**Product**
A sterile, single-use 25 mm disc syringe filter, 0.22 µm, with a Luer lock at each end.

**Who needs it and why**
Laboratory and pharmacy staff push water-based solutions through it by hand to hold back bacteria and particles. The filtrate goes into a vessel, needle or line.

**Goals**
- All liquid passes the filter layer, with at least 3.5 cm² of filter area inside its sealed edge.
- Water flow of 30 mL/min or more at 2 bar.
- No more than 0.12 mL of filtrate left between filter layer and outlet tip.
- Users see liquid and bubbles inside, and know the inlet side at a glance.

**Size and mass**
- At most 32 mm across, 26 mm long and 5.5 g, so that it doesn't tip a small vessel or drag on a line.

**Loads and duty**
- Used once, in one direction, on syringes of 10 mL or more.
- Working pressure 5.2 bar at room temperature; burst at three times that or more.
- Each lock bears a 35 N pull and tightening to 0.12 N·m.

**Must fit**
- A standard 25 mm filter disc.
- ISO 80369-7 female lock at the inlet: socket mouth 4.270 to 4.315 mm, 6 % taper, 7.5 mm deep or more; 7.73 to 7.83 mm over the lugs.
- ISO 80369-7 male lock at the outlet: tip 3.925 to 3.990 mm, 6 % taper, 7.5 mm long or more, 2.1 mm or more beyond its collar; thread 8.0 mm root, 7.0 mm crests, two starts, 2.5 mm pitch.

**Environment**
- Use at 4 to 45 °C; wiped with 70 % ethanol.
- Sterilised in its pack with ethylene oxide at up to 55 °C.
- No glue, lubricant or metal in the liquid path.

**Volume and cost**
- 5,000,000 a year.
- A cheap disposable: cost matters greatly.

# The design

**What a thumb does to a small disc**

A 10 mL syringe has a bore of about 14.5 mm, or 165 mm². At 5.2 bar the thumb pushes with 0.52 × 165 = 86 N, so the limit is a hard push that users can really reach.

The same pressure acts inside the filter on a much larger disc. A seat for a 25 mm filter disc is 25.2 mm across, so the halves are forced apart by 0.52 × 499 = 259 N, and by about 780 N at three times the pressure. The rim joint and the bending of the two flat walls therefore govern the housing. The 35 N pull on the locks is small beside that.

**Two halves and a welded rim**

The filter disc lies flat between an inlet half and an outlet half, with the two Luer cones on one axis.

A screwed housing with a gasket would need, on each side of the seat, roughly 1.5 mm of ring, 1 mm of thread and 1.5 mm of wall: 25.2 + 8 = 33.2 mm, over the 32 mm limit. A ring moulded over the rim would fit, but needs a third moulded piece and another moulding step. I weld the halves ultrasonically, which adds no material to the liquid path.

The rim is then 29 mm across. Its 1.9 mm beside the seat holds a tongue 1.2 mm wide at its root, a 0.3 mm well for melt and a 0.4 mm lip.

**Plastic**

Both halves are rigid PVC. It is clear, cheap and stiff, and welds to itself. Polypropylene is hazy and weaker, and polycarbonate costs more. Acrylic can craze under ethanol. PVC softens near 70 °C, which leaves room above the 55 °C sterilising cycle but rules out an autoclave. The inlet half is tinted transparent blue to mark the direction of flow.

**Sealing the filter layer apart from the rim**

The simplest seal would pinch the membrane between the halves as they weld. The membrane is only 0.15 mm thick, so a scatter of 0.05 mm in weld depth would change the squeeze by a third of its thickness, and the walls also bulge under pressure.

Instead, the membrane is heat sealed to the outlet half before the housing closes. A rounded PVC bead, 0.12 mm high and 0.95 mm wide, melts into its pores outside the open 22.6 mm. Flow presses the membrane onto this seal. The inlet half stays clear of the membrane, by 0.15 mm at its ribs and 0.10 mm at its weld cone.

The membrane is bought as a punched 25 mm disc of water-wetting PES.

**Carrying the membrane and draining it**

Eight radial ribs alone would leave gaps of about 8 mm at the edge. I use concentric ribs: 16 ring grooves at 0.6 mm pitch, the outer 15 being 0.4 mm wide with 0.2 mm of rib between them. Between channels the ribs bear about 0.52 × 0.6 / 0.2 = 1.6 MPa.

Eight channels, 0.5 mm wide and 0.4 mm deep, drain the rings. The bore starts level with the channel floor, so the membrane never spans the 1.6 mm bore itself. Under the collar, four channels deepen to 1.2 mm and open into the bore's side. Together they give 1.9 mm², close to the bore's 2.0 mm². At 30 mL/min the water moves there at about 0.26 m/s, so the membrane sets the flow.

The inlet half has the same rings and eight channels. They spread the liquid, and its ribs catch the membrane if someone pulls the plunger back.

**Walls that bend**

The outlet wall is 3.0 mm thick, and 2.6 mm remains above a channel. The deep channels also leave 2.6 mm, because the floor inside the collar is higher. As a plain disc clamped at 12.6 mm radius, that wall sees 0.75 × 0.52 × 12.6² / 2.6² = 9 MPa; freely supported, it would see about 15 MPa. The real rim lies between. At three times the pressure these sums reach about 27 to 46 MPa, against the roughly 50 MPa that PVC bears. They leave out the notches at the bore and channels, so burst strength isn't shown here: the peak stress must be worked out before release, and the wall thickened if it is too high. A wall 0.85 mm thinner would save about 0.6 g but reach about 60 to 100 MPa, and the collar's stiffening and the thicker wall between channels couldn't be relied on to make up the difference.

Without the 1.65 mm raised face only 0.95 mm would remain, and even the clamped figure at 5.2 bar would be 69 MPa, above PVC's strength.

The inlet wall grows from 1.5 mm under its flash trap to 2.95 mm at the hub, before its grooves. Clamped, its thin edge would see 0.75 × 0.52 × 12.6² / 1.5² = 28 MPa, and about 83 MPa at three times the pressure, above PVC's strength.

The corner beside the seat is estimated to yield locally at 15.6 bar, so the tongue and the inlet wall's thin edge must grow before release, by amounts still to be worked out within 32 mm and 5.5 g.

**The rim weld**

The tongue on the outlet half centres on a 10° cone of the inlet half. It fuses along about half a millimetre of that flank and on its end, where an energy director 0.4 mm high starts the melt. If the end alone carried the load, its stress would be 259 / (π × 26.5 × 0.9) = 3.5 MPa. Bending of the walls raises the weld's peak well above that, at the flank's wetted edge, still to be tested.

Melt runs outward into the closed well. Flash that goes inward is taken up by a trap upstream of the membrane. The dry lip ends the stroke.

**Two Luer locks**

The inlet socket is 4.30 mm at its mouth and 7.8 mm deep. The smallest standard tip wedges (4.30 − 3.925) / 0.06 = 6.25 mm in, so it can't bottom. Two lugs, 7.78 mm across, take the pull: 17.5 N at a crest 0.64 mm out gives about 16 MPa at the lug's root.

The outlet nozzle is 3.97 mm at its tip and stands 2.6 mm beyond a fixed collar. A loose collar would be one more piece to mould and fit.

The collar's thread is where I depart from the standard. Our thread tooling forms a pitch of at most 0.3 times the diameter, or 2.4 mm on 8.0 mm. Opening the root to 8.35 mm would allow 2.5 mm, but would break the standard's root size and leave a wall of under 0.9 mm at the collar's top. I keep the diameters, which leaves the pitch 0.1 mm short. Standard hubs should still lock in the collar, but flat lugs have almost no axial play and may rub. Before release, the collar therefore needs a thread core cut to 2.5 mm by a toolmaker without our limit, which adds to the mould's cost. The model doesn't yet have this pitch, or the larger tongue and inlet edge. The thread specification sets the full ridges, with 7.0 mm crests; the solid shows only their 0.1 mm feet.

**Moulding five million pairs**

Both halves are injection moulded and part at the rim's seam.

- **Inlet half:** two side slides form the underside, hub and lugs. The lugs taper along the slides' way, and the underside never dips outward, so the slides draw clear.
- **Outlet half:** a thread core unscrews from the collar. Four outside ribs stop the piece from turning with it. The groove flanks slope for release.

Flat rings above and below the energy director take the welding horn and nest.

**Order of assembly**

1. Nest the outlet half, nozzle down.
2. Lay the membrane in its seat and heat seal its edge.
3. Set the inlet half on the tongue and weld until the lip lands.
4. Test for leaks, and test samples for flow and bubble point.
5. Pack, sterilise and aerate.

**Check against the brief**

| Target | Verdict |
|---|---|
| 32 mm across, 26 mm long | Met: 29 and 23.85 mm as drawn; the tongue has at most 1.5 mm on each side to grow into |
| 5.5 g | To be checked once the tongue and inlet edge are sized: 3.7 cm³ of PVC at 1.4 g/cm³, about 5.2 g, as drawn, which leaves only 0.3 g for those two and any thickening of the outlet wall |
| 25 mm disc, 3.5 cm² inside its sealed edge | Met: 25.2 mm seat; 22.6 mm across inside the seal, 4.0 cm² with the ribs' contact counted in |
| 0.22 µm, no bypass | To be tested |
| 30 mL/min at 2 bar | To be tested with the bought membrane |
| 0.12 mL of filtrate left | Met: bore 0.03 mL, grooves and channels 0.06 mL |
| 5.2 bar, burst at 15.6 bar | 5.2 bar to be tested; burst missed as drawn, since the inlet wall's thin edge and the corner beside the seat are estimated to yield; the outlet wall's notches are to be worked out; to be tested with the larger tongue and inlet edge |
| 35 N pull, 0.12 N·m | To be tested |
| Inlet lock to ISO 80369-7 | Met as drawn on the sizes given; the mouth is only 0.015 mm under its upper limit, so mouldings must be gauged |
| Outlet lock to ISO 80369-7 | Missed: pitch 2.4 mm, not 2.5; the other sizes given are met as designed, the tip by 0.02 mm, to be gauged too |
| Contents visible, inlet marked | Met: clear halves, blue inlet |
| 4 to 45 °C, ethanol wipe, ethylene oxide | To be tested, with gas residues |
| No glue, lubricant or metal | None added to the PVC and PES; but rigid PVC itself contains lubricants and often metal-based stabilisers, so a grade must be chosen and its extractables tested |
| 5,000,000 a year | Moulding and welding suit it; capacity to be tested |
| Low cost | Not costed |

**Weak spots**

- PVC weakens when warm, so the pressure rating is for room temperature only. A lower limit for use up to 45 °C is still to be worked out and marked on the pack.
- A wet membrane blocks air, so users should fill the filter with its outlet up.

design.py (build123d, millimetres) builds the pieces and their assembly, and ends with product, the parts list, where each made piece names the folder of its shop programs. Its other words: joins: how the copies of a body hold; order: each copy with the way it comes from, and how far; yearly: how many are made in a year; spec: the ratings, loads, sizes and flows of such a product.

FILE: design.py
"""Disc syringe filter, 25 mm, 0.22 um: two welded PVC halves round a membrane, with Luer locks at both ends."""
from functools import cache
from math import ceil, radians, tan

from build123d import *


# Housing; all heights are from the inlet's mouth
BODY_D, LENGTH = 29, 23.85
RIM_BOTTOM, SEAM, RIM_TOP = 7.7, 9.4, 10.9
RIM_DRAFT = 2
FACE = 12.55  # raised face of the outlet half; horn and nest bear on the flat rings round it and under it
FACE_FOOT_D, FACE_TOP_D = 26.5, 26
UNDERSIDE_EDGE, UNDERSIDE_HUB = 7.4, 6.3  # the inlet disc swells inside its flat ring and toward its hub
EDGE_R, BLEND_R = 0.15, 0.35

# Luer lock, ISO 80369-7: 6 % cones, right-hand thread with two starts
TAPER, STARTS, PITCH, FLANK = 0.06, 2, 2.5, 25
LEAD = STARTS * PITCH
SUNK = 0.2  # how deep lugs and thread are rooted in their walls

# Inlet: female Luer lock
SOCKET_D, SOCKET_DEPTH = 4.3, 7.8
PORT_D, PORT_FLARE_D = 2, 2.6
HUB_MOUTH_D = 6.5
HUB_ROOT_D = 6.65
LUG_SPAN, LUG_WIDTH, LUG_CREST = 7.78, 3.3, 0.7
LUG_START = 0.6  # lower edge of a lug's crest, at its middle
LUG_LEAD_IN, LUG_DRAFT = 12, 2

# Outlet: male Luer lock
TIP_D, TIP_R, BORE_TIP_D = 3.97, 0.4, 1.9
BORE_ROOT_D = 1.6
COLLAR_FLOOR, COLLAR_TOP = 13.35, 21.25
COLLAR_FOOT_D, COLLAR_TOP_D = 10.4, 10.1
RIBS, RIB_R, RIB_TOP = 4, 0.45, 21.15
RIB_FOOT_SPAN, RIB_TOP_SPAN = 12.7, 10.9
RIB_FOOT_W, RIB_TOP_W = 1.6, 1.4
OUTLET_TURN = -17  # the ribs against the lugs

# The collar's thread. The mould forms it as listed, in to its crests; the lugs of a standard hub run in its grooves with play
THREAD_D, CREST_D, CREST_W = 8, 7, 0.5
COLLAR_PITCH = 2.4  # the standard has 2.5, but the mould forms 0.3 x THREAD_D at most
COLLAR_THREAD = {"male": False, "d": THREAD_D, "crests": CREST_D, "pitch": COLLAR_PITCH, "starts": STARTS,
                 "from": [0, 0, COLLAR_TOP], "to": [0, 0, COLLAR_FLOOR]}
RIDGE_FOOT = 0.1  # a listed thread is drawn plain; of its ridges, 0.5 high, only the feet are drawn
THREAD_START = 10.85  # where the helix crosses +X, below the collar's floor

# Membrane, in a seat for a 25 mm filter disc. It is heat sealed outside the open 4 cm2, and the flow presses it onto that seal
MEMBRANE_D, MEMBRANE_T, OPEN_D = 25, 0.15, 22.6
SEAT_D, SEAT_DRAFT, OUTLET_LAND = 25.2, 10, 9.55
BEAD_R, BEAD_H = 1, 0.12  # the sealing bead melts into the pores
INLET_RELIEF = 0.15  # keeps the inlet half off the membrane, whatever the depth of the weld
MEMBRANE_Z = OUTLET_LAND - MEMBRANE_T
INLET_RIBS = MEMBRANE_Z - INLET_RELIEF

# Ring grooves and radial channels; the outlet's ribs between them carry the membrane
RINGS, RING_PITCH = 16, 0.6
GROOVE_W, CHANNELS, CHANNEL_W = 0.4, 8, 0.5
GROOVE_DEPTH, GROOVE_FLANK = 0.25, 60
CHANNEL_DEPTH, CHANNEL_DRAFT = 0.4, 5
THROAT_D, THROAT_DEPTH = 12, 1.2  # under the collar four channels deepen, and open into the side of the bore
RING_RADII = [(OPEN_D - GROOVE_W) / 2 - k * RING_PITCH for k in range(RINGS)]
BORE_FOOT = OUTLET_LAND + CHANNEL_DEPTH

# Ultrasonic weld. The seat's wall is a tongue, which centres on a cone of the inlet half and fuses on that flank and on its end.
# The melt runs into a well outside it; the inlet's lip hides the well, and stops the weld where it meets the rim
TONGUE_END, CONE_TOP, WELL_W, LIP_W, WELL_DRAFT = 8.75, 9.3, 0.3, 0.4, 5
TRAP_D, TRAP_W, TRAP_FLOOR = 24.8, 0.9, 8.85  # inside the cone: takes flash, and keeps the disc from peeling the weld's edge
FLANK_MELT = 0.1  # flank and energy director melt in the weld
DIRECTOR_D, DIRECTOR_W, DIRECTOR_H = 26.8, 0.5, 0.4

RATED_BAR = 5.2  # at 21 C

ON_FLOOR = (Align.CENTER, Align.CENTER, Align.MIN)


def lean(length, angle):
    return length * tan(radians(angle))


def corners(section, *points):
    return [section.vertices().sort_by_distance((r, z, 0))[0] for r, z in points]


def seat_radius(z):
    return SEAT_D / 2 + lean(OUTLET_LAND - z, SEAT_DRAFT)


def drafted_wall(r, top=SEAM, floor=TONGUE_END):
    """The (r, z) points at the top and at the foot of a drafted wall beside the weld."""
    return (r, top), (r - lean(top - floor, WELL_DRAFT), floor)


def helical_ridge(section, lead, turns):
    """A right-hand thread ridge that climbs from its (r, z) section."""
    r, z = section[0]
    with BuildPart() as ridge:
        with BuildLine():
            Helix(lead, turns * lead, r, center=(0, 0, z))
        with BuildSketch(Plane.XZ):
            Polygon(*section, align=None)
        sweep(is_frenet=True)
    return ridge.part


@cache
def passages():
    """The room beside the membrane, from z = 0 upward: ring grooves that drain by channels to the centre."""
    outermost, collector = RING_RADII[0], RING_RADII[-1]
    with BuildPart() as room:
        with BuildSketch(Plane.XZ):
            with Locations([(r, 0) for r in RING_RADII[:-1]]):
                Trapezoid(GROOVE_W, GROOVE_DEPTH, GROOVE_FLANK, align=(Align.CENTER, Align.MIN))
            with Locations((collector, 0)):
                Trapezoid(CHANNEL_W, CHANNEL_DEPTH, 90 - CHANNEL_DRAFT, align=(Align.CENTER, Align.MIN))
        revolve()
        with BuildPart():
            with BuildSketch():
                # Every second channel ends in the collector ring, so that the membrane is carried over the bore
                for start, angle in ((0, 0), (collector, 360 / CHANNELS)):
                    with PolarLocations(start, CHANNELS // 2, angle):
                        Rectangle(outermost - start, CHANNEL_W, align=(Align.MIN, Align.CENTER))
            extrude(amount=CHANNEL_DEPTH, taper=CHANNEL_DRAFT)
    return room.part


def throat():
    """The deep ends of the outlet's four long channels, from z = 0 upward."""
    with BuildPart() as slots:
        with BuildSketch():
            Rectangle(THROAT_D, CHANNEL_W)
            Rectangle(CHANNEL_W, THROAT_D)
        extrude(amount=THROAT_DEPTH, taper=CHANNEL_DRAFT)
        Cone(THROAT_D / 2, RING_RADII[-1], THROAT_DEPTH, align=ON_FLOOR, mode=Mode.INTERSECT)
    return slots.part


def bore():
    with BuildPart() as room:
        with Locations((0, 0, BORE_FOOT)):
            Cone(BORE_ROOT_D / 2, BORE_TIP_D / 2, LENGTH - BORE_FOOT, align=ON_FLOOR)
    return room.part


def lug():
    """A short piece of thread on +X, tapered so that a slide draws off it."""
    root, crest, z = HUB_MOUTH_D / 2 - SUNK, LUG_SPAN / 2, LUG_START - LEAD / 8
    section = [(crest, z + LUG_CREST), (crest, z), (root, z - lean(crest - root, LUG_LEAD_IN)),
               (root, z + LUG_CREST + lean(crest - root, FLANK))]
    with BuildPart() as piece:
        add(helical_ridge(section, LEAD, 1 / 4), rotation=(0, 0, -45))
        with BuildSketch():
            with Locations((root, 0)):
                Trapezoid(LUG_WIDTH + lean(root, LUG_DRAFT), root, 90 - LUG_DRAFT, rotation=-90)
        extrude(amount=LEAD, mode=Mode.INTERSECT)
    return piece.part


def make_inlet_half():
    mouth, hub_end, hub_root = (SOCKET_D / 2, 0), (HUB_MOUTH_D / 2, 0), (HUB_ROOT_D / 2, UNDERSIDE_HUB)
    swell_edge, swell_foot = (SEAT_D / 2, UNDERSIDE_EDGE), (FACE_FOOT_D / 2, RIM_BOTTOM)
    rim_edge = (BODY_D / 2 - lean(SEAM - RIM_BOTTOM, RIM_DRAFT), RIM_BOTTOM)
    socket_end = ((SOCKET_D - TAPER * SOCKET_DEPTH) / 2, SOCKET_DEPTH)
    lip_top, lip_foot = drafted_wall(BODY_D / 2 - LIP_W)
    cone_foot, cone_top = ((seat_radius(z) + FLANK_MELT, z) for z in (TONGUE_END, CONE_TOP))
    trap_top, trap_foot = drafted_wall(TRAP_D / 2, CONE_TOP, TRAP_FLOOR)
    ramp_foot, ramp_top = ((TRAP_D - TRAP_W) / 2, TRAP_FLOOR), (TRAP_D / 2 - TRAP_W, INLET_RIBS)
    port_top, port_foot = (PORT_FLARE_D / 2, INLET_RIBS), (PORT_D / 2, SOCKET_DEPTH)
    with BuildPart() as half:
        # Hub, disc, lip, weld groove, cone, trap, port and socket
        with BuildSketch(Plane.XZ) as section:
            Polygon(mouth, hub_end, hub_root, swell_edge, swell_foot, rim_edge, (BODY_D / 2, SEAM),
                    lip_top, lip_foot, cone_foot, cone_top, trap_top, trap_foot, ramp_foot, ramp_top,
                    port_top, port_foot, socket_end, align=None)
            fillet(corners(section, mouth, hub_end, socket_end, lip_foot, cone_foot, cone_top, trap_foot), EDGE_R)
            fillet(corners(section, hub_root, swell_edge, swell_foot, rim_edge, ramp_foot), BLEND_R)
        revolve()
        with PolarLocations(0, STARTS):
            add(lug())
        with Locations(Location((0, 0, INLET_RIBS), (180, 0, 0))):
            add(passages(), mode=Mode.SUBTRACT)
    return half.part


def collar_room():
    """The inside of the lock collar, with the feet of its thread's two ridges."""
    root, inner, z = THREAD_D / 2 + SUNK, THREAD_D / 2 - RIDGE_FOOT, THREAD_START
    top, foot = (CREST_W / 2 + lean(r - CREST_D / 2, FLANK) for r in (inner, root))
    section = [(inner, z + top), (inner, z - top), (root, z - foot), (root, z + foot)]
    ridge = helical_ridge(section, STARTS * COLLAR_PITCH, 1 / STARTS)
    with BuildPart() as room:
        with BuildSketch(Plane.XY.offset(COLLAR_FLOOR)):
            Circle(THREAD_D / 2)
        extrude(amount=LENGTH - COLLAR_FLOOR)
        with Locations([(0, 0, k * COLLAR_PITCH) for k in range(ceil((COLLAR_TOP - THREAD_START) / COLLAR_PITCH))]):
            with PolarLocations(0, STARTS):
                add(ridge, mode=Mode.SUBTRACT)
    return room.part


def collar_rib():
    """A grip rib on +X; the ribs also hold the piece while the thread's core unscrews."""
    with BuildPart() as rib:
        for z, span, width in ((FACE, RIB_FOOT_SPAN, RIB_FOOT_W), (RIB_TOP, RIB_TOP_SPAN, RIB_TOP_W)):
            with BuildSketch(Plane.XY.offset(z)):
                with Locations((THREAD_D / 2, 0)):
                    RectangleRounded((span - THREAD_D) / 2, width, RIB_R, align=(Align.MIN, Align.CENTER))
        loft(ruled=True)
        fillet(rib.edges().group_by(Axis.Z)[-1], EDGE_R)
    return rib.part


def make_outlet_half():
    rim_edge = (BODY_D / 2 - lean(RIM_TOP - SEAM, RIM_DRAFT), RIM_TOP)
    face_foot, face_edge, collar_foot = (FACE_FOOT_D / 2, RIM_TOP), (FACE_TOP_D / 2, FACE), (COLLAR_FOOT_D / 2, FACE)
    collar_edge = (COLLAR_TOP_D / 2, COLLAR_TOP)
    nozzle_foot, tip = ((TIP_D + TAPER * (LENGTH - COLLAR_FLOOR)) / 2, COLLAR_FLOOR), (TIP_D / 2, LENGTH)
    seat_corner, seat_mouth = ((seat_radius(z), z) for z in (OUTLET_LAND, TONGUE_END))
    tongue_root, tongue_edge = drafted_wall(BODY_D / 2 - LIP_W - WELL_W)
    director = [((DIRECTOR_D - DIRECTOR_W) / 2, TONGUE_END), (DIRECTOR_D / 2, TONGUE_END - DIRECTOR_H),
                ((DIRECTOR_D + DIRECTOR_W) / 2, TONGUE_END)]
    with BuildPart() as half:
        # Seat with its bead, weld tongue, disc and collar
        with BuildSketch(Plane.XZ) as section:
            Polygon((0, OUTLET_LAND), seat_corner, seat_mouth, *director, tongue_edge, tongue_root, (BODY_D / 2, SEAM),
                    rim_edge, face_foot, face_edge, collar_foot, collar_edge, (0, COLLAR_TOP), align=None)
            fillet(corners(section, rim_edge, face_foot, collar_edge, seat_corner, seat_mouth, tongue_root), EDGE_R)
            fillet(corners(section, face_edge), BLEND_R)
            with Locations(((OPEN_D + MEMBRANE_D) / 4, OUTLET_LAND - BEAD_H + BEAD_R)):
                Circle(BEAD_R)
        revolve()
        with PolarLocations(0, RIBS):
            add(collar_rib())
        face = half.faces().filter_by(Plane.XY).filter_by_position(Axis.Z, FACE - EDGE_R, FACE + EDGE_R)[0]
        fillet(face.inner_wires().edges(), BLEND_R)
        add(collar_room(), mode=Mode.SUBTRACT)
        # Nozzle, its bore, and the passages that lead to it
        with BuildSketch(Plane.XZ) as section:
            Polygon((0, FACE), (CREST_D / 2 - SUNK, FACE), (CREST_D / 2 - SUNK, COLLAR_FLOOR), nozzle_foot, tip, (0, LENGTH), align=None)
            fillet(corners(section, nozzle_foot), EDGE_R)
            fillet(corners(section, tip), TIP_R)
        revolve()
        add(bore(), mode=Mode.SUBTRACT)
        with Locations((0, 0, OUTLET_LAND)):
            add(passages(), mode=Mode.SUBTRACT)
            add(throat(), mode=Mode.SUBTRACT)
    return half.part


def make_membrane():
    with BuildPart() as disc:
        with BuildSketch():
            Circle(MEMBRANE_D / 2)
        extrude(amount=MEMBRANE_T)
    return disc.part


if __name__ == "__main__":
    assembly = Compound(children=[
        Location((0, 0, 0)) * make_inlet_half(),  # Inlet half-1
        Location((0, 0, MEMBRANE_Z)) * make_membrane(),  # Membrane-1
        Location((0, 0, 0), (0, 0, OUTLET_TURN)) * make_outlet_half(),  # Outlet half-1
    ])

# A lock runs free until the cones touch, and wedges in the last 30 degrees; N mm
LOCK = [[0, 2], [150, 4], [165, 50], [180, 100]]
UNLOCK = [[180, 70], [165, 35], [150, 4], [0, 2]]
INLET_RIM, OUTLET_RIM = [BODY_D / 2, 0, (RIM_BOTTOM + SEAM) / 2], [BODY_D / 2, 0, (SEAM + RIM_TOP) / 2]

product = {
    "name": "Disc syringe filter, 25 mm, 0.22 um",
    "yearly": 5000000,
    "pieces": {
        "Inlet half": {"folder": "inlet_half", "material": "PVC", "finish": "clear #0878d8"},
        "Membrane": {"bought": "PES filter membrane disc 25 mm, 0.22 um", "material": "PES", "finish": "white plastic", "grams": 0.03},
        "Outlet half": {"folder": "outlet_half", "material": "PVC", "finish": "clear", "threads": [COLLAR_THREAD]},
    },
    "joins": [
        ["Membrane-1", "Outlet half-1", "weld"],  # a heat seal, in which only the PVC bead melts and flows into the pores
        ["Inlet half-1", "Outlet half-1", "weld"],  # ultrasonic, down to the lip
    ],
    "order": [
        {"put": ["Outlet half-1"]},
        {"put": ["Membrane-1"], "from": [0, 0, -1], "travel": 5},
        {"put": ["Inlet half-1"], "from": [0, 0, -1], "travel": 5},
    ],
    "spec": {
        "size": [BODY_D, BODY_D, LENGTH], "grams": 5.2,
        "mates": [["Inlet half-1", "luer female lock"], ["Outlet half-1", "luer male lock"],
                  ["Outlet half-1", "filter 25"], ["Membrane-1", "filter disc 25"]],
        "wetted": ["Inlet half-1", "Membrane-1", "Outlet half-1"], "meets": ["water"], "range_c": [4, 45], "bar": RATED_BAR,
        # Port, throat and nozzle each clear this bore; between them the water divides among the channels and the pores
        "flows": [{"of": "water", "bar": RATED_BAR, "in": [0, 0, 1], "out": [0, 0, LENGTH - 1], "bore": 1.5}],
        "loads": [{"in": "Inlet half-1", "bar": RATED_BAR}, {"in": "Outlet half-1", "bar": RATED_BAR},
                  {"on": "Outlet half-1", "newtons": 35, "way": [0, 0, 1], "at": [THREAD_D / 2, 0, COLLAR_TOP]}],
        "acts": [
            {"act": "lift", "mate": "bench", "from": 0, "to": 30, "grip": "Inlet half-1", "at": INLET_RIM,
             "by": ["weight"], "curve": [[0, 0.051], [30, 0.051]], "source": "worked"},
            {"act": "luer lock on syringe", "mate": "luer male lock", "from": 0, "to": 180, "grip": "Inlet half-1", "at": INLET_RIM,
             "hold": "syringe", "by": ["lugs in the syringe's thread", "socket wedging on its cone"], "curve": LOCK, "source": "worked"},
            {"act": "luer lock on needle or line", "mate": "luer female lock", "from": 0, "to": 180, "grip": "Outlet half-1", "at": OUTLET_RIM,
             "hold": "needle hub", "by": ["collar thread on the hub's lugs", "nozzle wedging in the hub"], "curve": LOCK, "source": "worked"},
            # The thumb pushes the syringe's plunger; the filter stays locked, untouched, and only gives the back pressure
            {"act": "syringe plunger", "mate": "10 ml syringe", "from": 0, "to": 60, "grip": "plunger of the syringe",
             "hold": "barrel of the syringe", "by": ["back pressure"], "curve": [[0, 5], [3, 8], [6, 30], [60, 36]], "source": "worked"},
            {"act": "luer lock off needle or line", "mate": "luer female lock", "from": 180, "to": 0, "grip": "Outlet half-1", "at": OUTLET_RIM,
             "hold": "needle hub", "by": ["friction of the wedged cones"], "curve": UNLOCK, "source": "worked"},
            {"act": "luer lock off syringe", "mate": "luer male lock", "from": 180, "to": 0, "grip": "Inlet half-1", "at": INLET_RIM,
             "hold": "syringe", "by": ["friction of the wedged cones"], "curve": UNLOCK, "source": "worked"},
        ],
    },
}
